Hand-over note after the visit to the survey operator

They map quarries, dykes and farmland with their own crews, and they pay for every repair themselves. They want a small electric survey drone of the swept flying-wing kind, and we expect to build 200 a year.

**What it carries.** 0.5 kg of payload, camera included. Their mapping camera looks straight down. It weighs 330 g and measures 44 × 92 × 36 mm, with a lens 38 mm across and 18 mm long, and has four M3 threads on 24 × 60 mm. One crew flies a 180 g camera.

**Flying.** 40 minutes on a charge. Their chargers serve 21.6 V packs. Drive power is 750 W. It must stand a 4 g pull-up. Their ground sets use 868 MHz for telemetry and 2.4 GHz for control.

**Size.** Span up to 1.45 m, and up to 5 kg ready to fly. Taken apart for the van, no piece may be longer than 1.15 m.

**Launch and landing.** They keep their bungee, which peaks at 200 N and ends in a welded steel ring, 25 × 3 to 30 × 4 mm (outside × wire). There is no runway: it comes down on grass at 1.5 m/s of sink. A wing tip must survive a 50 N sideways knock on the ground.

**Surroundings.** Fleet colour is dark grey, and aircraft stand in full summer sun. Expect showers, wet grass and grit.

**Handling.** One person rigs it. Whatever wears or breaks on landing is changed in the field with hand tools. Crews want to check the controls with the propeller dead, and to arm it at least 0.45 m from the propeller.

**Price.** Middle of the market. Repair cost weighs as much as purchase price.

**Our side.** The usual light-airframe shop: machining, woodwork, sheet metal, plastics forming, printing, laser cutting, paint and electronics assembly. Suppliers cover mouldings, castings, laminates and extrusions.

---

**What the brief loads**

I size the wing at the 5 kg limit. At 4 g each side lifts 5 × 9.81 × 4 / 2 = 98 N. The bungee pulls 200 N. Touchdown at 1.5 m/s leaves about 5.6 J. Stopped in some 16 mm of turf and structure, that is 350 N, and with half as much friction 390 N. Each wing tip takes 50 N sideways at the ground.

**Propeller behind, weight in front**

A propeller in the nose would swing through the tow line and the camera's view, and would meet the grass first. I put it behind the tail, where its blades can fold aft. The motor's weight then sits at the back, so the nose stands 287 mm ahead of the wing root and carries the camera, with the battery behind it. I estimate the balance point at station 502, about 30 mm ahead of the neutral point. That margin depends on the camera. A lighter one is made up with 19 g stainless plates on the same tray, up to nine of them.

**Landing without wheels**

Wheels are heavy and dig into grass. A bare belly would grind away the camera window. A tailless wing needs tip fins anyway, so I carry them down to 85 mm below the fuselage axis and land on both fins and a nylon nose skid. The skid holds on two screws. The launch pin then clears flat ground by less than 5 mm. Sinking into turf can use that up, and the pin is bonded in: it must sit higher or the skid deeper, and it must unscrew. The 450 mm propeller reaches 225 mm down, so the speed controller must brake it and let the airstream fold it before touchdown.

**A wing that comes apart**

A one-piece wing of 1,300 mm breaks the 1.15 m limit, so each panel slides onto a carbon tube, 16 × 12 × 555 mm. With all 98 N at the panel's centroid, 241 mm out, the root sees 23.6 N m. The tube's section modulus is 275 mm³, which gives 86 MPa. A 6 mm dowel 198 mm ahead of the tube sets the incidence. A phenolic tang and one M4 screw, reached through the belly hatch, hold each panel on.

**Skins and shells**

Laminated skins would be lighter and stiffer, but each needs mould time and hand work, and a cracked one is dear to replace. There are four wing skins and two fuselage shells, so 1,200 a year. I vacuum-form them in polycarbonate, 0.6 mm on the wing and 1 mm on the fuselage. The wing's skins alone come to about 0.5 kg (0.7 m² × 0.6 mm × 1.2 g/cm³), and I accept that.

Thin plastic in dark paint buckles in the sun. A routed foam core backs it, with lightening slots only 13 mm wide. I estimate buckling at 12.6 MPa against 8.3 MPa from 55 K of heating and 4 g together. Pultruded carbon caps, 8 × 1 mm, carry bending beyond the joiner. A ribbed nylon channel ties both skins together at the leading edge.

In the fuselage, three sintered nylon frames carry the threads for trays, hatches and wings, back the seams and form the hatch ledges. At 200 a year, moulds for such deep, branched pieces would not pay. The root fairings, hatches, tail hood and servo frames are sintered for the same reason. Flat trays and ribs are laser-cut plywood, and the fins are routed plywood.

**The bungee's grip**

The ring lies on a 5 mm stainless pin in a belly dish. The pin rakes 30 degrees, tip aft, so a forward pull seats the ring, and, friction aside, it slides off once the line pulls more than 30 degrees below the axis. The load sits 5.5 mm from the boss: 200 × 5.5 / 12.3 mm³ = 90 MPa. Two floors in the centre frame spread the pull into its rings.

**A knock on the fins**

Nose up, the 50 N acts at the rear of the fin's lower edge, about 147 mm from the nearest corner of a flange under the wing, so 7.4 N m. If only a strip as wide as the flange's 40 mm works, 4 mm plywood sees 69 MPa. Four sunk M3 screws hold each fin, and aramid tape covers its lower edge.

**Elevons**

Full deflection at 30 m/s loads one elevon with about 10 N. Even at its trailing edge, 37 mm from the hinge, that is 0.37 N m. The servo peaks at 1.08 N m, and its 10 mm arm on a 15 mm horn gives 1.6 N m at the hinge. The ratio rises slightly toward both ends of the 20 degree travel. Continuous rating at the hinge is 0.5 N m.

Elevon and hinge spar are both spruce, so they grow alike in the sun. On each side, four phenolic knuckles and four fixed tabs share a 2 mm carbon rod. Their eyes are threaded on the rod before they are bonded, so they set in line.

**Motor and propeller**

A 320 rpm/V outrunner drives the propeller directly. It gives 0.03 N m per ampere. The flight controller limits the battery to 31 A, or 670 W at 21.6 V. The propeller then takes about 1.09 N m against a 1.1 N m peak, so full power is for the climb, after the ring has dropped. Cruise at an estimated 180 W and 4,000 rpm needs at most 0.43 N m, against 0.8 rated.

The rear one of the motor's two 696 bearings takes the estimated 35 N of thrust. An aluminium cup, seated on a shoulder in the tail, passes it to the rear frame. At 6,000 rpm each blade pulls an estimated 730 N, and its 3 mm bolt sees 52 MPa in double shear on a plain shank. The hub is 7075 aluminium.

**Power, signals and air**

The battery is a 6S2P pack of 8.4 Ah. Its plug is the main disconnect. A power board feeds the speed controller through a switch and a 60 A fuse. The 5 V and 7.4 V rails branch off ahead of that fuse, so the elevons survive a motor fault. The arming switch in the left flank cuts only the propeller, which leaves the controls live for checks.

Servo leads join through keyed plugs as the wing slides on. The two foil antennas sit on opposite flanks of the forebody, away from battery and carbon. Silicone hoses run from the pitot tube and static ports to the air-data sensor. Cooling air enters under a hood in the belly hatch and leaves through a slot on top of the tail, under a second hood that opens aft.

**Building and mending**

Each panel is built aside: hinge, caps, ribs, sleeve strip and servo frame go onto the core, then the skins close over them. The three frames are pegged together and bonded into the lower shell, and the upper shell closes them. Tail hood, fairings, motor and equipment follow, then the wings and battery, and the propeller last.

Each hatch opens with one screw. Skid, fins, blades and servos come off with screws, and a crushed panel is exchanged whole.

**Check against the brief**

The model that follows doesn't have the fixed weight, the finer-pitched propeller, the removable launch pin with more ground clearance or the stronger fin or flange asked for here, and must not be released without them.

- Volume, 200 a year: met; no piece that we make needs a hard mould.
- Payload, 0.5 kg with their camera: met by estimate; the balance point moves forward from station 502 to 488. The 180 g camera needs the trim plates. With no camera and no plates the aircraft is unstable and must not fly. A fixed weight under the camera, clear of the telemetry antenna in the nose, must keep it stable even then; its size and its cost in flight time and stall speed are to be worked out.
- 40 minutes: to be tested. 181 Wh × 0.8 / 180 W gives 48 minutes before the climb.
- 21.6 V: met, six cells of 3.6 V in series.
- 750 W: missed in use; the motor is sold as 750 W, but the 31 A limit holds it to 670 W at 21.6 V. Its continuous 27 A gives at most 580 W, so how long it stands full power is to be worked out. A finer-pitched propeller must take 750 W within the motor's 1.1 N m, at 750 / 21.6 = 35 A; its thrust and cruise power are to be tested. The limit must then hold 750 W and not a fixed current, as 35 A from a full pack is 35 × 25.2 V = 880 W.
- Radio bands: met, with an 868 MHz radio and a 2.4 GHz receiver.
- Span: met, 1,301 of 1,450 mm over the tape on the fins.
- Longest piece: met, the fuselage at 1,007 mm with blades folded.
- Mass, 5 kg: met on estimate. My target is 3.5 kg, but the pieces add up to nearer 4.0 kg, or 4.2 kg with full payload. To be weighed.
- 4 g: joiner met at 86 of some 570 MPa; the bonded wing is to be tested.
- Bungee and ring: pin met at 90 MPa, as even soft stainless yields near 200; its bonded frame is to be tested. Both rings fit: 19 and 22 mm inside over a 5 mm pin, and at most 30 mm outside in a 34 mm dish.
- Touchdown: to be tested. If the fins take all 350 N, each 175 N acts 595 mm from the joiner's support: 104 N m, or about 630 MPa in a tube with a 14 mm bore. The wing's flex will lower this, but a nose-up flare touches the fins first. Woven carbon fails near 570 MPa, so the joiner's bore is 12 mm: 104 N m / 275 mm³ = 378 MPa, or 378 × 390 / 350 = 421 MPa if it takes the friction too, for 35 g more.
- 50 N at the tip: not shown; the fin sees 69 MPa, about all that thin birch plywood stands, and the push also twists its nylon flange. The flange must reach farther aft or the fin be thicker, and then be tested.
- Fleet colour: met on the painted surfaces; the bought motor's bell would be green, and is ordered in dark grey.
- Sun: to be tested; the buckling margin is an estimate. Over an open channel for the joiner's sleeve the lower skin would span 18.6 mm, not 13. That buckles at 12.6 × (13 / 18.6)² = 6.2 MPa, so a foam strip closes the channel. The servo lead's channel is 13 mm wide where it nears the servo, with no slots beside it, and the pockets for tang and dowel keep foam below them.
- Showers and grit: to be tested; a bare tail slot would be open to rain, so its hood opens aft and runs 10 mm past it.
- One-person rigging and field repair: met in layout but for the launch pin, to be timed.
- Arming distance: met, about 0.55 m against 0.45, with live controls and a dead propeller.
- Price and repair cost: not costed; parts, hours and spares must be priced first.

One more weak spot is the stall, estimated near 14 m/s and starting at the tips. The autopilot therefore holds 17 m/s until the flare. There a tip can still drop, so the lowest flare speed must be worked out before release.

design.py (build123d, millimetres) builds the pieces and their assembly, and ends with product, the parts list, where each made piece names the folder of its shop programs. Its other words: bodies: what moves as one, the first standing still; joins: how the copies of a body hold; joints: a tree, each at 0 in the pose drawn; holds_by: the pair that keeps a setting, or hand, or load; stops: copies that meet at the end of a range; loops: pins that close a linkage; cables: drawn only; order: each copy with the way it comes from, and how far; show: about six seconds of the product at work; in_place: wound, tied or threaded where it sits; yearly: how many are made in a year; spec: the ratings, loads, sizes and flows of such a product; drives: what moves each axis; tools: tool points with their payload; balances: it walks, flies, swims or balances. Part 1 of 4:

FILE: design.py
"""Swept flying wing with a folding pusher propeller: an unarmed survey drone.

Aircraft frame: X along the span toward the left tip, Y aft from the nose, Z up from the fuselage axis.
Wing frame: x outboard from the root's leading edge, y aft, z square to the root's chord.
Hinge frame: u along the elevon's hinge from its middle, v aft, w up.
"""
import math
from functools import cache

from build123d import *


SPAN = 1300
AXIS_HEIGHT = 151.6

FIT, GLUE = 0.2, 0.15  # play round sintered and cut pieces; bond line
PLY = 3
UPPER, LOWER = 1, -1

# Fuselage
TAIL = 748
HULL = [(0, 0), (3, 9.5), (12, 18), (40, 29.5), (90, 38), (150, 41.5), (240, 43.2), (330, 44.5), (440, 45.7),
        (560, 46), (630, 45), (690, 41), (725, 36), (TAIL, 31.5), (TAIL + 25, 26)]  # station, radius
ROOT_BLEND = 6
OUTLET_Y, OUTLET_LENGTH, OUTLET_WIDTH = 733, 9, 36  # cooling slot on top of the tail
TAIL_HOOD, TAIL_HOOD_TOP = (716, TAIL), 39.7  # over that slot: it keeps rain out, and passes as much air as the rear frame's opening
WALL = 1
FAIRING_WALL, FAIRING_RIM, FAIRING_SEAM, CUFF_REBATE = 2.2, 0.7, 516, 1.3  # sintered in two lengths, with a blunt rim
# Three sintered frames, pegged end to end, line the shells: their bands back the seams and are the hatches' ledges.
FRAME_JOINTS, PEG_D, PEG_LENGTH, PEG_INSET, PEG_BLOCK = (234, 560), 3, 4, 5, (8, 6, 8)
BAND, FRAME_THICK, SEAM_BAND, LEDGE_TOP = 1.2, 2, 5, -14
RINGS = {"nose": (96, 33), "camera": (231, 39.5), "hook": (237, 38), "hatch": (272, 40), "centre": (467.5, 40),
         "board": (565, 40.5), "rear": (659, 38)}  # station and bore radius
HATCH, CAMERA_HATCH = (280, 654, 74), (102, 228, 58)  # in the belly: front, rear, width
HATCH_CORNER, HATCH_GAP, HATCH_LEDGE, HATCH_SCREW_INSET, HATCH_PAD = 6, 0.3, 2.5, 9, 3.5
HATCH_RIBS, RIB_THICK, RIB_HEIGHT = {HATCH: range(318, 583, 44), CAMERA_HATCH: (119, 138, 154)}, 1.6, 3.5
TONGUE_WIDTH, TONGUE_LENGTH, TONGUE_THICK = 16, 4, 1.5
RIM_NOTCHES = {UPPER: [(337, 16, 39.5), (496, 29, 43.5), (535, 26, 42)],
               LOWER: [(535, 24, 44.5), (640, 14, 41.5)]}  # for dowel, tang, sleeve and servo lead: station, length, x
INLET_Y, INLET_LENGTH, INLET_WIDTH, INLET_PITCH = 610, 36, 5, 9
HOOD, HOOD_WIDTH, HOOD_TOP = (588, 638), 28, -33  # over the inlets: spray and grit fall back out, and the air goes aft
BELLY_STRIP, STRIP_WIDTH, STRIP_THICK = (292, 580), 24, 0.5
# It lands on both fins and a renewable skid, which stands on a floor of the nose frame and keeps the camera's hatch 5 off the ground.
SKID = [(56, 4, 2.6), (68, 7.5, 5.8), (80, 9, 7.8), (92, 9, 8), (100, 8, 6.5)]  # station, half width, depth
SKID_AXIS, SKID_SCREW_Y, SKID_HEAD, SKID_SEAT, SKID_BOSS_TOP = 2, (78, 91), 3.8, 1.8, -28
WINDOW_Y, WINDOW_D, WINDOW_THICK, WINDOW_SEAT = 176, 32, 1.5, -37  # well behind the skid, its glass 10 off the ground
WINDOW_RAMP = 16  # the well runs out aft at 15 degrees, and so has no wall that could scoop
# Both antennas are upright dipoles on the flanks of the forebody, clear of battery, camera and carbon, and 200 from each other.
TELEMETRY_ANTENNA, CONTROL_ANTENNA, ANTENNA_THICK = (50, 10, 79, 1), (254, 9, 35, -1), 0.3  # station, width, length, left or right
PITOT_D, PITOT_BORE, PITOT_LENGTH, NOSE_PLUG = 4, 4.2, 60, 12  # flush in the nose
STATIC_Y, STATIC_ANGLE, STATIC_HOLE, BARB_D, BARB_LENGTH, HOSE_D = 212, 110, 1.5, 3, 8, 4.5  # a static port in each flank
SWITCH_Y, SWITCH_ANGLE, SWITCH_PANEL, SWITCH_WELL, SWITCH_THREAD = 260, 60, 32, 20, 8  # in the left flank of the nose
# It starts from a bungee, at 200 N, with a welded steel ring of 25 x 3 to 30 x 4. The ring lies on a raked pin whose tip stands 5 proud of
# the belly, in a dish that is ramped at both ends, and drops off aft before the motor starts.
HOOK_AT, HOOK_RAKE, HOOK_D, HOOK_LENGTH, HOOK_BOSS = (261, -48), 30, 5, 30, 11
HOOK_POCKET, HOOK_RAMP, HOOK_ROOF, HOOK_WIDTH, HOOK_WALL = (240, 272), 10, -35, 34, 2.5
FLOOR_OPENING = (72, 50, 20)  # above the two floors that take the pocket's ends out to the rings: width, height, corner
SHELF_Y, SHELF_Z, SHELF_THICK = 687, -4.5, 1.5  # carries the speed controller
TIE_Y, RAIL_FRONT, RAIL_LIP = 667, 674, 1.5
FIREWALL_Y, FIREWALL_D, FIREWALL_THICK, FIREWALL_SKIRT, FIREWALL_RIM = 742, 56, 3, 6, 1.7  # a cup that slides into the tail
TAIL_SCREW_Y, TAIL_SCREW_ANGLES, TAIL_SCREW_SEAT, TAIL_SCREW_HOLE = 740, (45, 135, 225), 31.7, 7.5  # uneven, which clocks it
TAIL_BOSS, TAIL_FILLET = (24, 4.5), 3.2  # distance from the axis, radius
VENT_D, VENT_PCD, CLIP_HOLE = 8, 41, 12  # in the firewall
GROMMET = (4.5, 6.5, 9, 1.5)  # for each phase lead: bore, hole, flange, its thickness

# Wing
ROOT_X, ROOT_Y, ROOT_Z = 54, 287, 2  # leading edge at the root joint
PANEL, ROOT_CHORD, TIP_CHORD, TIP_SETBACK = 592, 462, 132, 396
INCIDENCE, DIHEDRAL = 1.3, 2.8
# The tip is twisted nose down, and is a high-lift section: 12 per cent thick, with 4 per cent of camber well forward, good for a lift
# coefficient of 1.2. Trimmed at 15 m/s it needs 0.99, or 1.08 with the whole payload; the middle of the panel needs 0.76 of its 1.14.
# The wing stalls at 13.7 m/s, or 14.2 with the whole payload, and the flight controller holds 17 or more until the flare.
WASHOUT, REFLEX = 6.5, 5  # the wedge in which each section ends is turned up
POLE_STATIONS = (0, 0, 0.13, 0.45, 0.75, 1)  # Bezier poles of the section, as shares of the chord ahead of the hinge spar
POLE_HEIGHTS = {UPPER: ((30, 52, 46), (8, 19, 13)), LOWER: ((13, 21, 14), (4, 2, 3))}  # at root and tip
SKIN = 0.6
CUFF = [(0, 1), (-15, 22), (-20, 60), (-17, 110), (-11, 166), (-5, 225), (0, 290)]  # the upper skin laps the root blend
ELEVON_MIDDLE, ELEVON_LENGTH, ELEVON_CHORD, HINGE_HEIGHT, EDGE_THICK = 291, 420, 37, 6, 2 * SKIN
ELEVON_FRONT, ELEVON_GAP, SKIN_EDGE, TRIM_CORNER = 1.3, 0.9, -0.4, 1.5  # the skins overhang the hinge rod
# The eight eyes of a hinge are threaded on its ground, waxed rod, and only then bonded into elevon and spar, so that they set in line.
HINGE_ROD_D, HINGE_BORE, EYE_MOUTH, HINGE_ROD_LENGTH, HINGE_ROD_U = 2, 2.05, 2.6, 592, 2.5  # the eyes are reamed
TABS, TAB_THICK, TAB_ROOT, TAB_RADIUS, TAB_PLAY = (-190, -50, 50, 190), 2, -11, 2.2, 0.2
KNUCKLE_ROOT, ELEVON_ROOF = 13, 1  # the elevon's pockets are cut from beneath
HINGE_SPAR, HINGE_SPAR_LENGTH = (-15.5, -3.5), 577
FILLER, FILLER_LENGTH, FILLERS = (1.5, 17), 76, (-251, 251)  # fixed trailing edge
TIP_RIB_X, CAP_LAP = 574, 10
SPAR_LINE, CAP_SIZE, CAP_SINK, CAP_MITRE = 0.52, (648, 8, 1), (0.2, 0.4), 25  # the carbon caps cross the sleeve's end, above and below it
# A ribbed channel lines the leading edge: both skins lap it by 7 or more, and pass the torsion box's 6 N/mm through it at under 1 MPa.
NOSE_DEPTH, NOSE_WALL, NOSE_BAYS, NOSE_JOINT = 7, 1.3, 6, 290  # sintered in two lengths
# Slots lighten the core. Over their 13 mm the skin buckles at 12.6 MPa; 55 K of sun and 4 g together put 8.3 MPa on it.
SLOT_WIDTH, SLOT_PITCH, SLOT_FIRST, BAYS = 13, 17, 20, [(9, 208), (224, 392), (397, 567)]  # the rows count from the sleeve
NOSE_BAND, SPAR_BAND, REAR_BAND, SLOT_CORNER, NOTCH_CORNER = NOSE_DEPTH + 4, 7, 5, 5.2, 4.2
JOINER_AT, JOINER_D, JOINER_BORE, JOINER_LENGTH = (248, 10), 16, 12, 555
SLEEVE_D, SLEEVE_BORE, SLEEVE_LENGTH, CENTRE_SLEEVE_LENGTH = 18, 16.2, 230, 106
JOINER_PAD = 3  # a sponge pad at each end takes up the tolerance of the joiner's length
SLEEVE_RIB_X, SLEEVE_RIB_Y, SLEEVE_RIB_THICK = 216, (198, 298), 6  # ties both caps to the sleeve
DOWEL_AT, DOWEL_D, DOWEL_LENGTH, DOWEL_PROUD, PILOT_D, PILOT_X = (50, 10), 6, 30, 10, 10, 38.5
# A block keyed into the root rib sets the dowel parallel to the joiner. Its socket is slotted along the chord, and sets only the incidence.
DOWEL_BORE, DOWEL_SLOT, DOWEL_KEY, DOWEL_FLANGE = 6.1, 7.6, (10, 2.5), (16, 2)  # key: side, cut corners; flange: side, thickness
TANG_AT, TANG_WIDTH, TANG_HEAD, TANG_SCREW_X, TANG_END, TANG_SLOT = (209, 10), 20, (32, 9), 31, 8, 6
PLUG_AT, PLUG_SIZE, PLUG_LENGTH, SOCKET_LENGTH = (353, -3), (11, 5), 8, 10
# The socket's flange lies between a shoulder of the fairing and a screwed keeper. It floats only sideways, centred by a sponge collar.
SOCKET_FLOAT, FUNNEL, SOCKET_FLANGE, COLLAR_WIDTH = 1, 0.6, (19, 1.5), 4
KEEPER, KEEPER_SCREW_PITCH = (36, 10, 2), 28
RIB_SLOTS = [(96, 10, 60, 28), (173, 9, 30, 24), (300, -0.5, 54, 14)]  # y, z, length, height

# Fins
FIN_APEX = (679, 12)
FIN = [(0, 0), (139, -97), (225, -97), (181, -21), (136, 3), (170, 22), (189, 101), (98, 101)]  # aft of and above the apex
FIN_THICK, FIN_EDGE, FIN_CORNER, FIN_NOTCH = 4, 1.5, 2, 4
FIN_SEAM = 0.4  # depth of the line on the outer face, from the apex to the notch
# Each fin is screwed to the tip rib and to its flange under the wing, and bears 50 N sideways at the ground.
FIN_SCREWS, FLANGE_SCREWS, FIN_SHOULDER = ((416, -4.5), (470, -1.7)), ((449, -28), (480, -28)), 4.3  # y, z; sunk flush
FLANGE = [(425, -5), (486, -2), (486, -38), (446, -38), (425, -13)]  # y, z
FLANGE_ROOT, FLANGE_THICK, FLANGE_TAPER = 8, 4, (-11, -22)
FIN_STRIP = (145, 219)  # wear tape under the lower edge

# Elevon drive, all beneath the wing
SERVO_V, SERVO_W, SERVO_ARM, HORN_ARM, LINK_U = -85, -3.5, 10, 15, 3.5
SERVO_SIZE, SERVO_FACE, SERVO_OFFSET = (10, 30, 35.5), -2.5, 9
SERVO_LUG_U, SERVO_LUG_REACH, SERVO_LUG_THICK, SPLINE_D, ARM_THICK = -20, 18.5, 2, 5, 2
COVER_CENTRE, COVER_SIZE, COVER_CORNER, COVER_SEAT, COVER_SCREWS = (-13, -94), (62, 60), 3, -5.2, (53, 51)
FRAME_RIM, FRAME_LEDGE, FRAME_BARS = 2.3, 1, 3
BLISTER = [(-110, 1.5, 3), (-99, 4.6, 8.2), (-88, 5.4, 10.4), (-75, 5.4, 11.2), (-63, 5.4, 11.2)]  # v, half width, depth
HORN_THICK, HORN_FOOT, HORN_BASE, HORN_END = 2, (7, 19), (3, 28), 3.5
CLEVIS_SIZE, CLEVIS_REACH, CLEVIS_PIN_D, BALL_D, BALL_LINK_REACH, PUSHROD_LENGTH = 4.6, 16, 1.5, 4.8, 15, 70
STIFFENER, SERVO_PLUG = (3, 2.1, 47), (4, 6, 4)  # a tube that keeps the rod from buckling at stall; the lead's plug
ELEVON_TRAVEL = 20

# Propeller drive
BELL_D, BELL_FROM, BELL_TO = 58, 5, 34  # from the firewall's rear face
PROPELLER_Y, PROPELLER_D, PROPELLER_PITCH, PROPELLER_ANGLE = 808, 450, 280, 40
BLADE = [(54, 9, 6.5), (70, 18, 5), (95, 32, 4), (125, 35, 3.2), (160, 29, 2.5), (195, 20, 1.8),
         (PROPELLER_D / 2, 12, 1.2)]  # radius, chord, thickness
BLADE_COLLAR = (10.5, 3.5)  # round the shank, where it leaves the root
BLADE_ROOT, BLADE_SHANK, PIVOT_RADIUS, PIVOT_BORE, FOLD = 8, 11, 26.5, 3.1, 90
PIVOT_LENGTH, PIVOT_PLAIN = 20, 13  # each blade pulls 730 N at 6000 rpm, and so runs on a plain shank
HUB_D, HUB_FRONT, HUB_REAR, BOSS_D, BOSS_FRONT = 40, -6.5, 10, 20, -27
FORK_WIDTH, FORK_REACH, FORK_REAR, FORK_BLEND, SLOT_END = 14, 32, 4.5, 3.5, 20.3
SPINNER_TIP, SPINNER_NOSE_RADIUS, SPINNER_NOSE_ANGLE = 55, 9, 30
SHAFT_D, SHAFT_IN_HUB, SHAFT_THREAD, SHAFT_FLAT, SHAFT_TAPPED, SET_SCREW_Z = 6, 36, 12, 0.5, 8, -20
RECESS_D, RECESS_FLOOR, SPIGOT_LENGTH, SPINNER_SEAT = 34, -1, 6, 38
SPINNER_BORE = [(31, HUB_REAR - SPIGOT_LENGTH), (31, 14), (20, 34)]  # diameter, z
MOTOR_PCD, MOTOR_BASE, STACK, STACK_D, BEARINGS = 30, 8, (13, 26), 49, (2, 23.5)
BEARING = (6, 8.9, 15, 5)  # 696: bore, inner ring, outside, width

# Equipment
DECK = 24  # top face of the trays
TRAY_WIDTH, TRAY_CORNER, TRAY_SCREW_X, TRAY_SCREW_INSET, BOSS = 50, 3, 20, 5.5, 8
PAYLOAD_TRAY, BATTERY_TRAY, AVIONICS_TRAY = (95, 212), (295, 467), (468, 523)
GUIDE, TRAY_SLIDE, TRAY_NOTCH = (90, 102), 10.5, (16, 9)  # the payload tray slides out of its guides, then drops past the hatch's lug
CAMERA_SIZE, CAMERA_Y, CAMERA_SCREWS, LENS_D, LENS_LENGTH = (44, 92, 36), 152, (24, 60), 38, 18
TRIM_WEIGHT = (34, 72, 1)  # 19 g, which moves the balance 1.7 forward; up to nine stack under longer camera screws
BATTERY_SIZE, BATTERY_CORNER, BATTERY_FRONT = (66, 145, 48), 11, 308
STRAPS, STRAP_WIDTH, STRAP_THICK, STRAP_NOTCH = (340, 430), 20, 1, 1.5
STOP_WIDTH, STOP_HEIGHT, STOP_TENON, BATTERY_PLAY = 40, 16, 24, 1.5
CONTROLLER_Y, CONTROLLER_SIZE, CONTROLLER_HOLES, CONTROLLER_SOCKETS, MOUNT_HEIGHT = 495.5, 36, 30.5, 15, 8  # 30.5 stack pattern
GNSS_Y, RADIO_Y, RECEIVER_Y = 252, 388, 319
AIRSPEED_SIZE, STATIC_BARB_Y, TEE_DROP, TEE_REACH = (16, 20, 6), -6, 12, 11
ESC_SIZE, TIE_WIDTH = (32, 60, 13), 4.8
BOARD_Y, BOARD_SIZE, BOARD_THICK, BOARD_CORNER, BOARD_HOLES = 600, (64, 80), 1.6, 3, (54, 70)
SOCKETS = {"battery": (-13, -32), "motor": (-13, 32), "controller": (10, -35), "left servo": (4, 35),
           "right servo": (16, 35), "throttle": (6, 27), "arming": (18, 27)}  # on the power board
XT60, XT60_PITCH, XT60_PIN, XT60_PLUG, XT60_NOSE = (15.5, 8, 16), 7.2, 4.5, 10, 7.5
MR60, MR60_PITCH, MR60_AT = (22, 9, 12), 7, (-5, 661, -20)  # the phases' keyed plug, under the shelf at the hatch's end

# Frames of reference
HINGE_SWEEP = math.degrees(math.atan2(TIP_SETBACK + TIP_CHORD - ROOT_CHORD, PANEL))
NOSE_SWEEP = math.degrees(math.atan2(TIP_SETBACK, PANEL))
ROOT_FRAME = Pos(0, ROOT_Y, ROOT_Z) * Rot(-INCIDENCE, 0, 0)  # the wings slide on along its X
WING = ROOT_FRAME * Pos(ROOT_X, 0, 0) * Rot(0, -DIHEDRAL, 0)
HINGE_LINE = (Pos(ELEVON_MIDDLE, ROOT_CHORD + ELEVON_MIDDLE * math.tan(math.radians(HINGE_SWEEP)), 0)
              * Rot(0, 0, HINGE_SWEEP) * Pos(0, -ELEVON_CHORD, 0))  # in the wing frame
HINGE, SERVO_BAY = HINGE_LINE * Rot(REFLEX, 0, 0), HINGE_LINE * Pos(0, 0, SERVO_W)
AFT, OUTBOARD, DOWN = Rot(-90, 0, 0), Rot(0, 90, 0), Rot(0, 180, 0)  # turn a piece's z that way
MOTOR = Pos(0, FIREWALL_Y + FIREWALL_THICK, 0) * AFT
PROPELLER = Pos(0, PROPELLER_Y, 0) * AFT * Rot(0, 0, -PROPELLER_ANGLE)
BOARD = Pos(0, BOARD_Y, DECK) * DOWN
FIREWALL = Pos(0, FIREWALL_Y, 0) * AFT
ROOT_PLUG = ROOT_FRAME * Pos(ROOT_X - 0.3, *PLUG_AT) * OUTBOARD * Rot(0, 0, 90)  # the socket's mouth, with x along the chord
HOOK = Pos(0, *HOOK_AT) * Rot(HOOK_RAKE, 0, 0)
DOWEL_BLOCK, DOWEL_AXIS = WING * Pos(0, *DOWEL_AT) * Rot(0, 0, -90), Rot(-90 - DIHEDRAL, 0, 0)  # the axis lies in the block's frame
WEDGE_ANGLE = math.degrees(math.atan2(HINGE_HEIGHT - EDGE_THICK, 2 * ELEVON_CHORD))
ELEVON_TOP = Pos(0, 0, HINGE_HEIGHT / 2) * Rot(-WEDGE_ANGLE, 0, 0)  # its upper face, in the hinge frame
TIP_DROP = TIP_CHORD * math.tan(math.radians(WASHOUT)) - ELEVON_CHORD * math.tan(math.radians(REFLEX))  # of the leading edge
LINER = WALL + GLUE  # how far the frames lie under the fuselage's surface
INSIDE = SKIN + GLUE  # how far ribs and cores lie under the wing's surface
UNDER_DECK = DECK - PLY
ON_BASE = (Align.CENTER, Align.CENTER, Align.MIN)
UNDER = (Align.CENTER, Align.CENTER, Align.MAX)


def pair(place):
    """A place on the left side and its mirror image on the right."""
    (x, y, z), (rx, ry, rz) = place.position, place.orientation
    return [place, Location((-x, y, z), (rx, -ry, -rz))]


def pairs(places):
    """All the left places, then all the right ones."""
    return [pair(place)[side] for side in (0, 1) for place in places]


def at_root(where, x=ROOT_X):
    """A place on a line that runs through the root joint along the span."""
    return ROOT_FRAME * Pos(x, *where)


def radial(y, angle, radius=0):
    """A place at station y, so many degrees from the top toward the left, with z outward."""
    return Pos(0, y, 0) * Rot(0, angle, 0) * Pos(0, 0, radius)


# ---------------------------------------------------------------- Lofted surfaces

def wedge(v):
    """Half the thickness of the straight wedge in which the section ends."""
    return (HINGE_HEIGHT - (HINGE_HEIGHT - EDGE_THICK) * v / ELEVON_CHORD) / 2


def on_wedge(v, side, inset=0):
    """The height of the wedge's upper or lower face, v behind the hinge."""
    return v * math.tan(math.radians(REFLEX)) + side * (wedge(v) - inset)


def leading_edge(x):
    return TIP_SETBACK * x / PANEL


def behind_hinge(x, v):
    """The y, at span station x, of the line that lies v behind the hinge."""
    sweep = math.radians(HINGE_SWEEP)
    return ROOT_CHORD + x * math.tan(sweep) + (v - ELEVON_CHORD) / math.cos(sweep)


def poles(x, side, inset):
    """Poles of the upper or lower curve at station x, from the leading edge to the hinge spar."""
    front, rear, hinge = leading_edge(x), behind_hinge(x, HINGE_SPAR[0]), behind_hinge(x, 0)
    stations = [front + share * (rear - front) for share in POLE_STATIONS]
    rises = [0, *(root + (tip - root) * x / PANEL - inset for root, tip in zip(*POLE_HEIGHTS[side]))]
    heights = [side * rise - TIP_DROP * x / PANEL * (hinge - y) / (hinge - front) for y, rise in zip(stations, rises)]
    heights += [on_wedge((y - hinge) * math.cos(math.radians(HINGE_SWEEP)), side, inset) for y in stations[-2:]]
    return [Vector(x, y + 1.2 * inset * (y == front), z) for y, z in zip(stations, heights)]


def on_wing(x, t, side, inset=0):
    """The point at t (0 to 1) of that curve."""
    return sum((p * (math.comb(5, k) * t ** k * (1 - t) ** (5 - k)) for k, p in enumerate(poles(x, side, inset))), Vector())


def wing_height(x, y, side, inset=0):
    low, high = 0, 1
    for _ in range(30):
        t = (low + high) / 2
        low, high = (t, high) if on_wing(x, t, side, inset).Y < y else (low, t)
    return on_wing(x, t, side, inset).Z


def wing_curve(x, side, inset, end):
    """One side of the section, from the leading edge to the line that lies end behind the hinge."""
    points = poles(x, side, inset)
    edges = [Edge.make_bezier(*points)]
    if end > HINGE_SPAR[0]:
        edges.append(Edge.make_line(points[-1], (x, behind_hinge(x, end), on_wedge(end, side, inset))))
    return edges


def wing_section(x, inset=0, end=ELEVON_CHORD):
    upper, lower = (wing_curve(x, side, inset, end) for side in (UPPER, LOWER))
    return Wire([*upper, Edge.make_line(upper[-1] @ 1, lower[-1] @ 1), *lower[::-1]])


def spanwise(section, x0, x1):
    """A loft from x0 to x1 through sections that stand 40 apart at most."""
    bays = math.ceil((x1 - x0) / 40)
    return Solid.make_loft([section(x0 + (x1 - x0) * k / bays) for k in range(bays + 1)])


@cache
def wing_body(x0, x1, inset=0, end=ELEVON_CHORD):
    return spanwise(lambda x: wing_section(x, inset, end), x0, x1)


def hull_meridian(inset=0):
    """The fuselage's keel line, or the line that lies inset inside it; it runs on past the tail."""
    meridian = Edge.make_spline([(0, y, -r) for y, r in HULL], tangents=[(0, 0, -1), (0, 0.975, 0.22)], scale=False)
    if inset:
        shares = [(k / 24) ** 2 for k in range(25)]
        points = [meridian @ s + Vector(1, 0, 0).cross(meridian % s) * inset for s in shares]
        meridian = Edge.make_spline(points, tangents=[meridian % 0, meridian % 1], scale=False)
    return meridian


def hull_radius(y):
    meridian, low, high = hull_meridian(), 0, 1
    for _ in range(20):
        t = (low + high) / 2
        low, high = (t, high) if (meridian @ t).Y < y else (low, t)
    return round(-(meridian @ t).Z, 2)


@cache
def hull(inset=0):
    meridian = hull_meridian(inset)
    end = Vector(0, (meridian @ 1).Y, 0)
    return Solid.revolve(Face(Wire([meridian, Edge.make_line(meridian @ 1, end), Edge.make_line(end, meridian @ 0)])), 360, Axis.Y)


@cache
def blended_hull():
    """The hull with the left wing's stub and its root blend."""
    stub = wing_body(-44, -0.1).moved(WING)
    joined = hull().fuse(stub)
    seams = [e for e in new_edges(hull(), stub, combined=joined) if e.length > 2 * EDGE_THICK]
    return joined.solid().fillet(ROOT_BLEND, seams)


def mirrored(piece):
    with BuildPart() as other:
        add(piece)
        mirror(about=Plane.YZ, mode=Mode.REPLACE)
    return other.part


# ---------------------------------------------------------------- Places that several pieces share

def grid(width, length, y=0):
    return [(sx * width / 2, y + sy * length / 2) for sy in (-1, 1) for sx in (-1, 1)]


def tray_screws(tray):
    """The payload tray's front lies in guides; the other trays are screwed at both ends."""
    ends = [tray[0] + TRAY_SCREW_INSET] * (tray != PAYLOAD_TRAY) + [tray[1] - TRAY_SCREW_INSET]
    return [(side * TRAY_SCREW_X, y) for y in ends for side in (-1, 1)]


def fin_screws(x, screws=FIN_SCREWS + FLANGE_SCREWS):
    """Places on the fin screws' axes at X = x, with z outboard."""
    points = [(WING * Pos(PANEL, y, z)).position for y, z in screws]
    return [Pos(x, p.Y, p.Z) * OUTBOARD for p in points]


def cover_screws():
    """The sunk heads in the servo cover, in the frame of the servo's bay, with z down."""
    places = []
    for du, dv in grid(*COVER_SCREWS):
        u, v = COVER_CENTRE[0] + du, COVER_CENTRE[1] + dv
        x, y, _ = (SERVO_BAY * Pos(u, v, 0)).position
        places.append(Pos(u, v, round(wing_height(x, y, LOWER), 1) - SERVO_W + FIT) * DOWN)
    return places


def spar_cap(side):
    """The middle of the groove's floor under a spar cap, in the wing frame: x along it, z toward the skin."""
    root, tip = (on_wing(x, SPAR_LINE, side, INSIDE + sink + CAP_SIZE[2]) for x, sink in zip((PLY / 2, TIP_RIB_X + CAP_LAP), CAP_SINK))
    along = (tip - root).normalized()
    middle = Plane((root + tip) / 2, x_dir=along, z_dir=Vector(0, 0, side) - along * (along.Z * side)).location
    point = (PLY / 2 - GLUE) / along.X + CAP_SIZE[1] / 2 * math.tan(math.radians(CAP_MITRE))  # the mitred end reaches through the root rib
    return middle * Pos((CAP_SIZE[0] - (tip - root).length) / 2 - point, 0, 0)


def cap_groove(side):
    """The room that a spar cap takes in core and ribs."""
    with BuildPart() as groove:
        with Locations(spar_cap(side) * Pos(-10 + GLUE, 0, 0)):
            Box(CAP_SIZE[0] + 20, CAP_SIZE[1] + 2 * FIT, 5, align=ON_BASE)
    return groove.part


def hatch_screw(hatch):
    """The sunk head at a hatch's rear end, with z down."""
    y = hatch[1] - HATCH_SCREW_INSET
    return radial(y, 180, hull_radius(y) - FIT)


def hatch_seat(hatch):
    return hatch_screw(hatch) * Pos(0, 0, -HATCH_PAD)


def tongue_z(hatch):
    """The underside of the tongue that hooks over the ledge at a hatch's front end."""
    return FIT - math.sqrt((hull_radius(hatch[0] - TONGUE_LENGTH) - LINER - BAND) ** 2 - (TONGUE_WIDTH / 2) ** 2)


def pegs(y):
    return pair(Pos(hull_radius(y) - PEG_INSET, y, 0))


DECK_SCREWS = [p for tray in (PAYLOAD_TRAY, BATTERY_TRAY, AVIONICS_TRAY) for p in tray_screws(tray)]
BOARD_SCREWS = grid(*BOARD_HOLES, BOARD_Y)
FRAME_SCREWS = {"Nose": DECK_SCREWS[:2], "Centre": DECK_SCREWS[2:], "Rear": BOARD_SCREWS}
CONTROLLER_MOUNTS = grid(CONTROLLER_HOLES, CONTROLLER_HOLES, CONTROLLER_Y)
SERVO_LUGS = [(SERVO_LUG_U, SERVO_V - SERVO_OFFSET + way * SERVO_LUG_REACH) for way in (-1, 1)]
TANG_SEAT = at_root(TANG_AT, TANG_SCREW_X) * Pos(0, 0, PLY / 2)
STATIC_BARB = Pos(0, BARB_LENGTH + 2.5, -4.5) * AFT  # its end, on a static port
SWITCH = radial(SWITCH_Y, SWITCH_ANGLE, SWITCH_PANEL)
STATIC_PORTS = pair(radial(STATIC_Y, STATIC_ANGLE, hull_radius(STATIC_Y) - WALL - 2 * GLUE))
TAIL_SCREWS = [radial(TAIL_SCREW_Y, angle, TAIL_SCREW_SEAT) for angle in TAIL_SCREW_ANGLES]
SKID_SCREWS = [radial(y, 180, hull_radius(y) + SKID_HEAD) for y in SKID_SCREW_Y]
SKID_INSERTS = [radial(y, 180, hull_radius(y) - SKID_SEAT) for y in SKID_SCREW_Y]
KEEPER_SCREWS = [Pos(way * KEEPER_SCREW_PITCH / 2, 0, 0) for way in (-1, 1)]
KEEPER_INSERTS = [ROOT_PLUG * place * Pos(0, 0, -KEEPER[2]) for place in KEEPER_SCREWS]
SOCKET_WINDOW = [size + 2 * SOCKET_FLOAT for size in PLUG_SIZE]
SOCKET_SHOULDER = KEEPER[2] + FIT + SOCKET_FLANGE[1]  # behind the socket's mouth
SHELL_HOLES = {UPPER: [(SWITCH_Y, SWITCH_ANGLE, SWITCH_WELL), (TAIL_SCREW_Y, TAIL_SCREW_ANGLES[0], TAIL_SCREW_HOLE)],
               LOWER: [*[(STATIC_Y, hand * STATIC_ANGLE, PITOT_BORE) for hand in (1, -1)], *[(y, 180, 3.4) for y in SKID_SCREW_Y],
                       *[(TAIL_SCREW_Y, angle, TAIL_SCREW_HOLE) for angle in TAIL_SCREW_ANGLES[1:]]]}
ARM_TIP, HORN_TIP = (SERVO_BAY * Pos(LINK_U, SERVO_V, -SERVO_ARM)).position, (HINGE * Pos(LINK_U, 0, -HORN_ARM)).position
LINK_LENGTH = (HORN_TIP - ARM_TIP).length
BATTERY_REAR = BATTERY_FRONT + BATTERY_SIZE[1]
BATTERY_STOPS = (BATTERY_FRONT - PLY, BATTERY_REAR + BATTERY_PLAY)  # their front faces
LEAD_HOLES = ((-VENT_PCD / 2, 0), (0, -VENT_PCD / 2), (VENT_PCD / 2, 0))  # in the firewall: X, Z


# ---------------------------------------------------------------- Fuselage

def cuff_outline(play=0):
    """In plan, what the upper skin covers inboard of the root joint."""
    with BuildSketch() as outline:
        with BuildLine():
            edge = Spline(*[(x - play, y) for x, y in CUFF])
            Polyline(edge @ 1, (PLY, CUFF[-1][1]), (PLY, CUFF[0][1]), edge @ 0)
        make_face()
    return outline.sketch


def hatch_outline(hatch, inset=0):
    front, rear, width = hatch
    with BuildSketch() as outline:
        with Locations((0, (front + rear) / 2)):
            RectangleRounded(width - 2 * inset, rear - front - 2 * inset, HATCH_CORNER - inset)
    return outline.sketch


def hook_outline(grow=0):
    """In plan, the rim of the hook's pocket, which keys the frames to the lower shell."""
    with BuildSketch() as outline:
        with Locations((0, sum(HOOK_POCKET) / 2)):
            RectangleRounded(HOOK_WIDTH + 2 * (HOOK_WALL + grow), HOOK_POCKET[1] - HOOK_POCKET[0] + 2 * (HOOK_WALL + grow), 4 + grow)
    return outline.sketch


def shell_cutouts(side):
    """In plan, what is routed out of a formed shell."""
    with BuildSketch() as cutouts:
        for y, length, x in RIM_NOTCHES[side]:
            with Locations((x + 5, y), (-x - 5, y)):
                RectangleRounded(10, length, NOTCH_CORNER)
        if side == UPPER:
            with Locations((0, OUTLET_Y)):
                RectangleRounded(OUTLET_WIDTH, OUTLET_LENGTH, TRIM_CORNER + FIT)
        else:
            add([hatch_outline(HATCH), hatch_outline(CAMERA_HATCH), hook_outline(FIT)])
    return cutouts.sketch


def shell(side):
    with BuildPart() as half:
        add(hull())
        add(hull(WALL), mode=Mode.SUBTRACT)
        with Locations(AFT):
            Cylinder(PITOT_BORE / 2, 4 * WALL, mode=Mode.SUBTRACT)
        split(bisect_by=Plane.XZ.offset(-TAIL))
        split(bisect_by=Plane.XY, keep=Keep.TOP if side == UPPER else Keep.BOTTOM)
        extrude(shell_cutouts(side), amount=side * ROOT_X, mode=Mode.SUBTRACT)
        for y, angle, d in SHELL_HOLES[side]:
            with Locations(radial(y, angle, hull_radius(y))):
                Cylinder(d / 2, 10, mode=Mode.SUBTRACT)
    return half.part


def make_upper_shell():
    return shell(UPPER)


def make_lower_shell():
    return shell(LOWER)


@cache
def fairing():
    """The left root fairing in one length: hollow, with collars for sleeve, dowel and socket, a rebate for the cuff, and a pilot that enters the centre frame."""
    with BuildPart() as room:
        add(wing_body(-40, -0.1 - FAIRING_WALL, FAIRING_WALL, HINGE_SPAR[0]).moved(WING))
        with Locations((ROOT_X, FAIRING_SEAM)):
            Box(2 * ROOT_X, 2 * FRAME_THICK, 2 * ROOT_X, mode=Mode.SUBTRACT)
        for where, d in ((JOINER_AT, SLEEVE_D), (DOWEL_AT, DOWEL_D)):
            with Locations(at_root(where) * OUTBOARD):
                Cylinder(d / 2 + 2.5, 30, mode=Mode.SUBTRACT)
        with Locations(at_root(PLUG_AT)):
            Box(30, KEEPER[0] + 3, 30, mode=Mode.SUBTRACT)
    rebate = Solid.extrude(cuff_outline(FIT).face(), (0, 0, 50)) - wing_body(-30, 10, CUFF_REBATE, HINGE_SPAR[0])
    proud = (blended_hull() - hull(-GLUE - FAIRING_RIM)).solid()
    foot = proud.faces().filter_by(GeomType.REVOLUTION).sort_by(SortBy.AREA)[-1]
    with BuildPart() as stub:
        add(proud)
        add(Solid.extrude(foot, (-3 * FAIRING_RIM, 0, 0)))
        split(bisect_by=Plane.XZ.offset(-TAIL))
        add(hull(-GLUE), mode=Mode.SUBTRACT)
        add(room.part, mode=Mode.SUBTRACT)
        add(rebate.moved(WING), mode=Mode.SUBTRACT)
        with Locations(at_root(DOWEL_AT, PILOT_X) * OUTBOARD):
            Cone(PILOT_D / 2 - 0.5, PILOT_D / 2, 0.5, align=ON_BASE)
        with Locations(at_root(DOWEL_AT, PILOT_X + 0.5) * OUTBOARD):
            Cylinder(PILOT_D / 2, 10, align=ON_BASE)
        for where, d in ((JOINER_AT, SLEEVE_D + 2 * GLUE), (DOWEL_AT, DOWEL_D + FIT)):
            with Locations(at_root(where) * OUTBOARD):
                Cylinder(d / 2, 40, mode=Mode.SUBTRACT)
        with BuildSketch(Plane(at_root(DOWEL_AT, ROOT_X - DOWEL_PROUD - 1) * OUTBOARD)):
            SlotOverall(DOWEL_SLOT, DOWEL_D + FIT, rotation=90)
        extrude(amount=2 * DOWEL_PROUD, mode=Mode.SUBTRACT)
        with BuildSketch(Plane(at_root(DOWEL_AT, ROOT_X - 1.5) * OUTBOARD)):  # lead-in
            SlotOverall(DOWEL_SLOT, DOWEL_D + FIT, rotation=90)
        extrude(amount=2, taper=-30, mode=Mode.SUBTRACT)
        with Locations(at_root(TANG_AT)):
            Box(30, TANG_WIDTH + 2 * FIT, PLY + 2 * FIT, mode=Mode.SUBTRACT)
        with BuildSketch(Plane(at_root(TANG_AT, ROOT_X - 1.5) * OUTBOARD)):  # lead-in
            Rectangle(PLY + 2 * FIT, TANG_WIDTH + 2 * FIT)
        extrude(amount=3, taper=-30, mode=Mode.SUBTRACT)
        # the socket's window, the pocket of its flange, the keeper's recess and its inserts
        with Locations(ROOT_PLUG):
            Box(*SOCKET_WINDOW, 30, mode=Mode.SUBTRACT)
            Box(SOCKET_FLANGE[0] + 2 * SOCKET_FLOAT, SOCKET_WINDOW[1], 2 * SOCKET_SHOULDER, mode=Mode.SUBTRACT)
        with BuildSketch(Plane(ROOT_PLUG)):
            SlotOverall(KEEPER[0] + 2 * FIT, KEEPER[1] + 2 * FIT)
        extrude(amount=KEEPER[2], both=True, mode=Mode.SUBTRACT)
        with Locations(*KEEPER_INSERTS):
            Cylinder(1.5, 5.5, align=UNDER, mode=Mode.SUBTRACT)
    return stub.part


@cache
def make_left_front_fairing():
    with BuildPart() as length:
        add(fairing())
        split(bisect_by=Plane.XZ.offset(-FAIRING_SEAM))
    return length.part


@cache
def make_left_rear_fairing():
    with BuildPart() as length:
        add(fairing())
        split(bisect_by=Plane.XZ.offset(-FAIRING_SEAM), keep=Keep.BOTTOM)
    return length.part


def make_right_front_fairing():
    return mirrored(make_left_front_fairing())


def make_right_rear_fairing():
    return mirrored(make_left_rear_fairing())


def make_socket_keeper():  # z outboard from its face
    with BuildPart() as keeper:
        with BuildSketch():
            SlotOverall(*KEEPER[:2])
            Rectangle(*SOCKET_WINDOW, mode=Mode.SUBTRACT)
        extrude(amount=-KEEPER[2])
        with Locations(*KEEPER_SCREWS):
            CounterSinkHole(1.2, 2.3, 6, 90)
    return keeper.part


def between(front, rear, width=2 * ROOT_X, low=-ROOT_X, high=ROOT_X):
    """A block on the centre line, from one station to another."""
    return Solid.make_box(width, rear - front, high - low, Plane((-width / 2, front, low)))


def frame_blank(name, ends, bands, rings):
    """Bonding bands where the blocks meet the shells and along both seams, with webs, bosses and peg blocks; it still stands out past the shells."""
    with BuildPart() as blank:
        add([between(*ends, low=-SEAM_BAND, high=SEAM_BAND), *bands])
        add(hull(LINER + BAND), mode=Mode.SUBTRACT)
        for y, bore in (RINGS[ring] for ring in rings):
            with BuildSketch(Plane.XZ.offset(-y)):
                Rectangle(2 * ROOT_X, 2 * ROOT_X)
                Circle(bore, mode=Mode.SUBTRACT)
            extrude(amount=FRAME_THICK / 2, both=True)
        with Locations(*[(x, y, DECK) for x, y in FRAME_SCREWS[name]]):  # bosses for M3 heat-set inserts
            Cylinder(BOSS / 2, 25, align=ON_BASE)
            Cylinder(2, 6, align=ON_BASE, mode=Mode.SUBTRACT)
        for y, align in zip(ends, (Align.MIN, Align.MAX)):
            if y in FRAME_JOINTS:
                with Locations(*pegs(y)):
                    Box(*PEG_BLOCK, align=(Align.CENTER, align, Align.CENTER))
    return blank.part


def roof(front, rear, width=TRAY_WIDTH):
    return between(front, rear, width, 0)


def flank(antenna, x, margin=0):
    """A block at an antenna's station, on its side of the fuselage from x outward."""
    y, width, _, hand = antenna
    return between(y - width / 2 - margin, y + width / 2 + margin, ROOT_X).moved(Pos(hand * (x + ROOT_X / 2), 0, 0))


def hatch_lug(hatch):
    """It stands on the ledge behind a hatch, and takes the insert for its screw."""
    _, y, z = hatch_seat(hatch).position
    with BuildPart() as lug:
        add([between(y - 5, hatch[1] + 6, 10, z, z + 6), between(hatch[1] - HATCH_LEDGE + FIT, hatch[1] + 6, 10, high=z + 6)])
        add(hull(LINER + BAND / 2), mode=Mode.INTERSECT)
        with Locations(hatch_seat(hatch)):
            Hole(2, 7)
    return lug.part


def make_nose_frame():  # holds pitot tube, telemetry antenna, skid and payload tray, and frames the camera's hatch
    (front, rear, width), end = CAMERA_HATCH, FRAME_JOINTS[0]
    bands = [between(NOSE_PLUG / 2, GUIDE[0], 2 * SEAM_BAND), between(GUIDE[0], front + HATCH_LEDGE), between(rear - HATCH_LEDGE, end),
             between(front, rear, width + 9, high=LEDGE_TOP), roof(PAYLOAD_TRAY[1] - 10, end),
             between(SKID[0][0], GUIDE[0], 2 * SKID[2][1] + 2, high=0), flank(TELEMETRY_ANTENNA, 0, 1)]
    floor = RINGS["nose"][0]
    with BuildPart() as frame:
        add(frame_blank("Nose", (0, end), bands, ("nose", "camera")))
        extrude(hatch_outline(CAMERA_HATCH, HATCH_LEDGE), amount=-ROOT_X, mode=Mode.SUBTRACT)
        add(hatch_lug(CAMERA_HATCH))
        # a floor, a boss and a keel web take the skid's load out to the ring and the shells
        add([between(floor - FRAME_THICK / 2, floor + FRAME_THICK / 2, high=LEDGE_TOP), between(SKID_SCREW_Y[0] - BOSS / 2, floor, BOSS, high=SKID_BOSS_TOP)])
        with BuildSketch(Plane.YZ):
            Polygon((SKID[0][0], -ROOT_X), (floor, -ROOT_X), (floor, LEDGE_TOP), (SKID[0][0], LINER + BAND - hull_radius(SKID[0][0])), align=None)
        extrude(amount=FRAME_THICK / 2, both=True)
        add(between(0, NOSE_PLUG))  # a solid nose, which spine, keel and seam bands tie to the first ring
        with Locations(AFT):
            Cylinder(PITOT_BORE / 2, PITOT_LENGTH, mode=Mode.SUBTRACT)
        # guides for the front of the payload tray, with a lead-in
        with Locations(*pair(Pos(CAMERA_SIZE[0] / 2 + 10.5, sum(GUIDE) / 2, DECK - PLY / 2))):
            Box(20, GUIDE[1] - GUIDE[0], PLY + 4)
        add(between(GUIDE[0] + 3, GUIDE[1], TRAY_WIDTH + 2 * FIT, UNDER_DECK - FIT, DECK + FIT), mode=Mode.SUBTRACT)
        with BuildSketch(Plane.XZ.offset(3 - GUIDE[1])):
            with Locations((0, DECK - PLY / 2)):
                Rectangle(TRAY_WIDTH + 2 * FIT, PLY + 2 * FIT)
        extrude(amount=-3, taper=-15, mode=Mode.SUBTRACT)
        add(hull(LINER), mode=Mode.INTERSECT)
        with Locations(*[place * AFT for place in pegs(end)]):
            Hole(PEG_D / 2 + GLUE, PEG_BLOCK[1] + 1)
        with Locations(*SKID_INSERTS):
            Cylinder(2, 2 * 5.5, mode=Mode.SUBTRACT)
    return frame.part


def make_nose_skid():
    with BuildPart() as skid:
        for y, half, depth in SKID:
            with BuildSketch(Plane.XZ.offset(-y)):
                with Locations((0, SKID_AXIS - hull_radius(y))):
                    Ellipse(half, depth)
        loft()
        add(hull(-0.05), mode=Mode.SUBTRACT)
        with Locations(*SKID_SCREWS):
            CounterSinkHole(1.7, 3.4, 6, 90)
            Cylinder(3.4, 5, align=ON_BASE, mode=Mode.SUBTRACT)
    return skid.part


def hook_block():
    """The walls of the hook's pocket, flush with the belly, and the pin's boss on its gusset."""
    top = HOOK * Pos(0, 0, HOOK_LENGTH + 2)
    with BuildPart() as block:
        with BuildSketch(Plane.XY.offset(HOOK_ROOF + HOOK_WALL)):
            add(hook_outline())
        extrude(amount=-20)
        add(waist(HATCH), mode=Mode.INTERSECT)
        with Locations(top):
            Cylinder(HOOK_BOSS / 2, HOOK_LENGTH - 6, align=UNDER)
        with BuildSketch(Plane.YZ):
            Polygon(*[(y, HOOK_ROOF + 1) for y in HOOK_POCKET], (top.position.Y, top.position.Z - 1), align=None)
        extrude(amount=FRAME_THICK / 2, both=True)
    return block.part


def make_centre_frame():  # takes the hook, the switch, the trays and both wings
    (start, end), front = FRAME_JOINTS, HATCH[0]
    ring, arch, sleeve = RINGS["hatch"][0], RINGS["centre"][0], at_root(JOINER_AT).position.Y
    bands = [between(start, front + HATCH_LEDGE), between(front, end, high=LEDGE_TOP), roof(ring, BATTERY_TRAY[0] + 10),
             between(arch - 4, arch + 4), roof(BATTERY_TRAY[1] - 10, sleeve, 2 * TANG_SCREW_X + 14), between(sleeve - 12, end)]
    with BuildPart() as frame:
        add(frame_blank("Centre", FRAME_JOINTS, bands, ("hook", "hatch", "centre")))
        with BuildSketch(*[Plane.XZ.offset(-RINGS[name][0]) for name in ("hook", "hatch")]):  # floors
            Rectangle(2 * ROOT_X, ROOT_X, align=(Align.CENTER, Align.MAX))
            RectangleRounded(*FLOOR_OPENING, mode=Mode.SUBTRACT)
        extrude(amount=FRAME_THICK / 2, both=True)
        extrude(hatch_outline(HATCH, HATCH_LEDGE), amount=-ROOT_X, mode=Mode.SUBTRACT)
        add(between(start + 2, ring, low=DECK - SHELF_THICK, high=DECK))  # shelf for the satellite receiver and the air-data sensor
        with Locations(SWITCH):
            Cylinder(SWITCH_WELL / 2 + SHELF_THICK, 20, align=ON_BASE)
        # bosses for the wing screws, coned so that the tangs slide under them
        with Locations(*pair(TANG_SEAT)):
            Cone(4.3, 5.5, 1.2, align=ON_BASE)
        with Locations(*pair(TANG_SEAT * Pos(0, 0, 1.2))):
            Cylinder(5.5, 40, align=ON_BASE)
        with Locations(*pair(TANG_SEAT * Pos(14, 0, 1.5))):
            Box(20, FRAME_THICK, 40, align=ON_BASE)
        # collars for the centre sleeve and the fairings' pilots
        for where, d in ((JOINER_AT, SLEEVE_D), (DOWEL_AT, PILOT_D)):
            with Locations(*pair(at_root(where, HATCH[2] / 2) * OUTBOARD)):
                Cylinder(d / 2 + 2.5, 15, align=ON_BASE)
            with Locations(at_root(where, 0) * OUTBOARD):
                Cylinder(d / 2 + GLUE, 2 * ROOT_X + 2, mode=Mode.SUBTRACT)
        add(hull(LINER), mode=Mode.INTERSECT)
        with Locations(*pair(TANG_SEAT)):
            Cylinder(2.5, 9, align=ON_BASE, mode=Mode.SUBTRACT)
        with Locations(SWITCH * Pos(0, 0, SHELF_THICK)):
            Cylinder(SWITCH_WELL / 2, 20, align=ON_BASE, mode=Mode.SUBTRACT)
            Cylinder(SWITCH_THREAD / 2 + FIT, 4, mode=Mode.SUBTRACT)
        add(hook_block())
        with BuildSketch(Plane.YZ):
            ahead, behind = HOOK_POCKET
            Polygon((ahead, -hull_radius(ahead)), (ahead, -ROOT_X), (behind, -ROOT_X), (behind, -hull_radius(behind)),
                    (behind - HOOK_RAMP, HOOK_ROOF), (ahead + HOOK_RAMP, HOOK_ROOF), align=None)
        extrude(amount=HOOK_WIDTH / 2, both=True, mode=Mode.SUBTRACT)
        with Locations(HOOK):
            Cylinder(HOOK_D / 2 + 0.1, HOOK_LENGTH, align=ON_BASE, mode=Mode.SUBTRACT)
        for y, turn in zip(FRAME_JOINTS, (Rot(90, 0, 0), AFT)):
            with Locations(*[place * turn for place in pegs(y)]):
                Cone(PEG_D / 2, PEG_D / 2 - 0.1, PEG_LENGTH - 0.5, align=ON_BASE)
            with Locations(*[place * turn * Pos(0, 0, PEG_LENGTH - 0.5) for place in pegs(y)]):
                Cone(PEG_D / 2 - 0.1, PEG_D / 2 - 0.6, 0.5, align=ON_BASE)
    return frame.part

def make_rear_frame():  # carries the power board and the speed controller, and seats the firewall
    start, y, end = FRAME_JOINTS[1], RINGS["rear"][0], SHELF_Y + ESC_SIZE[1] / 2
    wide, high, seat = ESC_SIZE[0] + 4 * FIT, ESC_SIZE[2] + 2 * FIT, FIREWALL_Y - FIREWALL_SKIRT
    bands = [between(start, start + 10), between(start, y, high=LEDGE_TOP), between(HATCH[1] - HATCH_LEDGE, y + 4),
             roof(BOARD_SCREWS[-1][1] - 5, y, BOARD_SIZE[0])]
    with BuildPart() as frame:
        add(frame_blank("Rear", (start, TAIL), bands, ("board", "rear")))
        add(between(y, end + SHELF_THICK, low=SHELF_Z - SHELF_THICK, high=SHELF_Z))
        with BuildSketch(Plane.XZ.offset(-RAIL_FRONT)):  # rails, into which the speed controller slides from the hatch
            with Locations((0, SHELF_Z)):
                Rectangle(wide + 2 * SHELF_THICK, high + SHELF_THICK, align=(Align.CENTER, Align.MIN))
                Rectangle(wide, high, align=(Align.CENTER, Align.MIN), mode=Mode.SUBTRACT)
                Rectangle(wide - 2 * RAIL_LIP, 2 * high, align=(Align.CENTER, Align.MIN), mode=Mode.SUBTRACT)
        extrude(amount=RAIL_FRONT - end)
        add(between(end, end + SHELF_THICK, 14, SHELF_Z, SHELF_Z + 4))
        with Locations((MR60_AT[0], TIE_Y, MR60_AT[2] + MR60[1] / 2)), GridLocations(MR60[0] - 8, 0, 2, 1):  # saddle of the phase socket
            Box(FRAME_THICK, MR60[2] - 2, SHELF_Z - MR60_AT[2] - MR60[1] / 2, align=ON_BASE)
        add(between(seat - 3, TAIL))
        add(hull(LINER), mode=Mode.INTERSECT)
        extrude(hatch_outline(HATCH, HATCH_LEDGE), amount=-ROOT_X, mode=Mode.SUBTRACT)
        add(hatch_lug(HATCH))
        with Locations(*pair(Pos(ESC_SIZE[0] / 2 + 1.2, TIE_Y, SHELF_Z))):  # slots for the tie
            Box(2.4, TIE_WIDTH + 1, 3 * SHELF_THICK, mode=Mode.SUBTRACT)
        # the firewall's seat, with a shoulder that takes the thrust
        with Locations(Pos(0, TAIL, 0) * AFT):
            Hole(FIREWALL_D / 2 - 2, TAIL - seat + 4)
            CounterSinkHole(FIREWALL_D / 2 + FIT / 2, FIREWALL_D / 2 + 0.8, TAIL - seat, 90)
        with BuildSketch():
            with Locations((0, OUTLET_Y - 2)):
                Rectangle(OUTLET_WIDTH - 6, OUTLET_LENGTH + 1 + FIT)
        extrude(amount=ROOT_X, mode=Mode.SUBTRACT)
        with Locations(*TAIL_SCREWS):
            CounterSinkHole(1.7, 3.4, 5, 90)
            Cylinder(3.4, 3, align=ON_BASE, mode=Mode.SUBTRACT)
        with Locations(*[place * Rot(90, 0, 0) for place in pegs(start)]):
            Hole(PEG_D / 2 + GLUE, PEG_BLOCK[1] + 1)
    return frame.part


@cache
def waist(hatch, inset=0):
    """The length of the hull in which a hatch lies, lofted through its circles."""
    keel = hull_meridian(inset)
    points = [point for point in (keel @ (k / 32) for k in range(33)) if hatch[0] - 70 < point.Y < hatch[1] + 40]
    return Solid.make_loft([Wire.make_circle(-point.Z, Plane((0, point.Y, 0), x_dir=(0, 0, 1), z_dir=(0, 1, 0))) for point in points])


def hatch_blank(hatch, inside):
    """A ribbed cover with a tongue in front and a sunk screw behind. inside: what else stands on its inner face."""
    front, rear, width = hatch
    root, low = front + HATCH_LEDGE + 1, tongue_z(hatch)
    with BuildPart() as fittings:
        add([between(y - RIB_THICK / 2, y + RIB_THICK / 2, width - 2 * HATCH_LEDGE - 2, high=0) for y in HATCH_RIBS[hatch]])
        add(between(root + 1, HATCH_RIBS[hatch][-1], RIB_THICK, high=0))
        add(waist(hatch, WALL + RIB_HEIGHT), mode=Mode.SUBTRACT)
        with Locations(hatch_seat(hatch)):
            Cylinder(5.5, 6, align=ON_BASE)
        add([between(root, root + 8, TONGUE_WIDTH, high=low + TONGUE_THICK), inside])
        add(waist(hatch, WALL / 2), mode=Mode.INTERSECT)
    with BuildPart() as cover:
        extrude(hatch_outline(hatch, HATCH_GAP), amount=-ROOT_X)
        add(waist(hatch), mode=Mode.INTERSECT)
        add(waist(hatch, WALL), mode=Mode.SUBTRACT)
        add(fittings.part)
        add(between(front - TONGUE_LENGTH, root + 1, TONGUE_WIDTH, low, low + TONGUE_THICK))
        with Locations(hatch_screw(hatch)):
            CounterSinkHole(1.7, 3.4, 6, 90)
            Cylinder(3.4, 1, align=ON_BASE, mode=Mode.SUBTRACT)
    return cover.part


def make_hatch():
    hood = between(*HOOD, HOOD_WIDTH, high=HOOD_TOP) - between(HOOD[0] + BAND, HOOD[1], HOOD_WIDTH - 2 * BAND, high=HOOD_TOP - BAND)
    with BuildPart() as hatch:
        add(hatch_blank(HATCH, hood))
        with BuildSketch(Plane.XY.offset(HOOD_TOP - 2 * BAND)):  # cooling inlets
            with Locations((0, INLET_Y)), GridLocations(INLET_PITCH, 0, 3, 1):
                SlotOverall(INLET_LENGTH, INLET_WIDTH, rotation=90)
        extrude(amount=-20, mode=Mode.SUBTRACT)
    return hatch.part


def make_camera_hatch():  # with the seat of the window, and the ramp behind it
    glass, lip = WINDOW_SEAT - WINDOW_THICK, WINDOW_Y + WINDOW_D / 2
    end = lip + WINDOW_RAMP
    with BuildPart() as seat:
        with Locations((0, WINDOW_Y, WINDOW_SEAT + 1.5)):
            Cylinder(WINDOW_D / 2 + 3.5, 15, align=UNDER)
        add(between(WINDOW_Y, end + 2, WINDOW_D + 3, high=glass + 1.5))
    with BuildPart() as hatch:
        add(hatch_blank(CAMERA_HATCH, seat.part))
        with Locations((0, WINDOW_Y, WINDOW_SEAT)):
            Cylinder(WINDOW_D / 2 - 2, 10, mode=Mode.SUBTRACT)
            Cylinder(WINDOW_D / 2 + FIT, 15, align=UNDER, mode=Mode.SUBTRACT)
        with BuildSketch(Plane.YZ):
            Polygon((WINDOW_Y, glass), (WINDOW_Y, -ROOT_X), (end, -ROOT_X), (end, -hull_radius(end) - FIT), (lip + 2 * FIT, glass), align=None)
        extrude(amount=WINDOW_D / 2, both=True, mode=Mode.SUBTRACT)
    return hatch.part


def make_tail_hood():  # bonded to the upper shell over the outlet, and open aft
    with BuildPart() as hood:
        add(between(*TAIL_HOOD, OUTLET_WIDTH + 2 * BAND, 0, TAIL_HOOD_TOP))
        add(between(TAIL_HOOD[0] + BAND, TAIL_HOOD[1], OUTLET_WIDTH, 0, TAIL_HOOD_TOP - BAND), mode=Mode.SUBTRACT)
        add(hull(-GLUE), mode=Mode.SUBTRACT)
    return hood.part


def make_belly_strip():
    with BuildPart() as strip:
        with BuildSketch():
            with Locations((0, sum(BELLY_STRIP) / 2)):
                RectangleRounded(STRIP_WIDTH, BELLY_STRIP[1] - BELLY_STRIP[0], 5)
        extrude(amount=-ROOT_X)
        add(hull(-STRIP_THICK - 0.05), mode=Mode.INTERSECT)
        add(hull(-0.05), mode=Mode.SUBTRACT)
    return strip.part


FIREWALL_SCREWS = [FIREWALL.inverse() * place for place in TAIL_SCREWS]
# Through its floor: x, y, diameter. Motor face: 4 x M4 on a 30 circle
FIREWALL_HOLES = [*[(x, y, 4.5) for x, y in grid(MOTOR_PCD / math.sqrt(2), MOTOR_PCD / math.sqrt(2))],
                  *[(x, -z, GROMMET[1]) for x, z in LEAD_HOLES], (0, -VENT_PCD / 2, VENT_D), (0, 0, CLIP_HOLE)]


def firewall_pocket():
    """The hollow of the cup, less the bosses for the tail screws."""
    with BuildSketch() as pocket:
        Circle(FIREWALL_D / 2 - FIREWALL_RIM)
        for angle in TAIL_SCREW_ANGLES:
            with PolarLocations(TAIL_BOSS[0], 1, angle - 90):
                Circle(TAIL_BOSS[1], mode=Mode.SUBTRACT)
        fillet([v for v in pocket.vertices() if abs(v.Y) > 1], TAIL_FILLET)
    return pocket.sketch


def make_firewall():  # takes the motor on the bench, and is then screwed into the tail from outside
    with BuildPart() as firewall:
        with Locations((0, 0, FIREWALL_THICK)):
            Cylinder(FIREWALL_D / 2, FIREWALL_THICK + FIREWALL_SKIRT, align=UNDER)
        chamfer(firewall.edges().sort_by(Axis.Z)[0], 0.5)
        extrude(firewall_pocket(), amount=-FIREWALL_SKIRT, mode=Mode.SUBTRACT)
        for x, y, d in FIREWALL_HOLES:
            with Locations((x, y)):
                Cylinder(d / 2, FIREWALL_THICK, align=ON_BASE, mode=Mode.SUBTRACT)
        with Locations(*FIREWALL_SCREWS):  # M3
            Hole(1.5, TAIL_SCREW_SEAT - TAIL_BOSS[0] + TAIL_BOSS[1] + 0.5)
    return firewall.part


def tray(ends, holes=(), windows=(), notches=()):
    """A plywood tray, from its front edge. holes: x, station, diameter; windows: station, width, length, corner."""
    front, length = ends[0], ends[1] - ends[0]
    with BuildPart() as plate:
        with BuildSketch():
            with Locations((0, length / 2)):
                RectangleRounded(TRAY_WIDTH, length, TRAY_CORNER)
            for x, y, d in [(x, y, 3.4) for x, y in tray_screws(ends)] + list(holes):
                with Locations((x, y - front)):
                    Circle(d / 2, mode=Mode.SUBTRACT)
            for y, width, long, corner in windows:
                with Locations((0, y - front)):
                    RectangleRounded(width, long, corner, mode=Mode.SUBTRACT)
            for y in notches:
                with Locations((0, y - front)), GridLocations(TRAY_WIDTH, 0, 2, 1):
                    Rectangle(2 * STRAP_NOTCH, STRAP_WIDTH + 1, mode=Mode.SUBTRACT)
        extrude(amount=PLY)
    return plate.part


def make_payload_tray():
    return tray(PAYLOAD_TRAY, [(x, y, 3.4) for x, y in grid(*CAMERA_SCREWS, CAMERA_Y)],
                [(CAMERA_Y, 30, 44, 6), (PAYLOAD_TRAY[1], TRAY_NOTCH[0], 2 * TRAY_NOTCH[1], 2)])


def make_trim_weight():
    with BuildPart() as weight:
        with BuildSketch():
            RectangleRounded(*TRIM_WEIGHT[:2], TRAY_CORNER)
            with GridLocations(*CAMERA_SCREWS, 2, 2):
                Circle(1.7, mode=Mode.SUBTRACT)
        extrude(amount=TRIM_WEIGHT[2])
    return weight.part


def make_battery_tray():
    return tray(BATTERY_TRAY, windows=[(y + PLY / 2, STOP_TENON + 1, PLY + FIT, FIT) for y in BATTERY_STOPS], notches=STRAPS)


def make_avionics_tray():
    return tray(AVIONICS_TRAY, [(x, y, 3.4) for x, y in CONTROLLER_MOUNTS])


def make_battery_stop():
    with BuildPart() as stop:
        with BuildSketch() as outline:
            Rectangle(STOP_WIDTH, STOP_HEIGHT, align=(Align.CENTER, Align.MIN))
            fillet(outline.vertices().group_by(Axis.Y)[-1], 5)
            Rectangle(STOP_TENON, PLY, align=(Align.CENTER, Align.MAX))
        extrude(amount=PLY)
    return stop.part
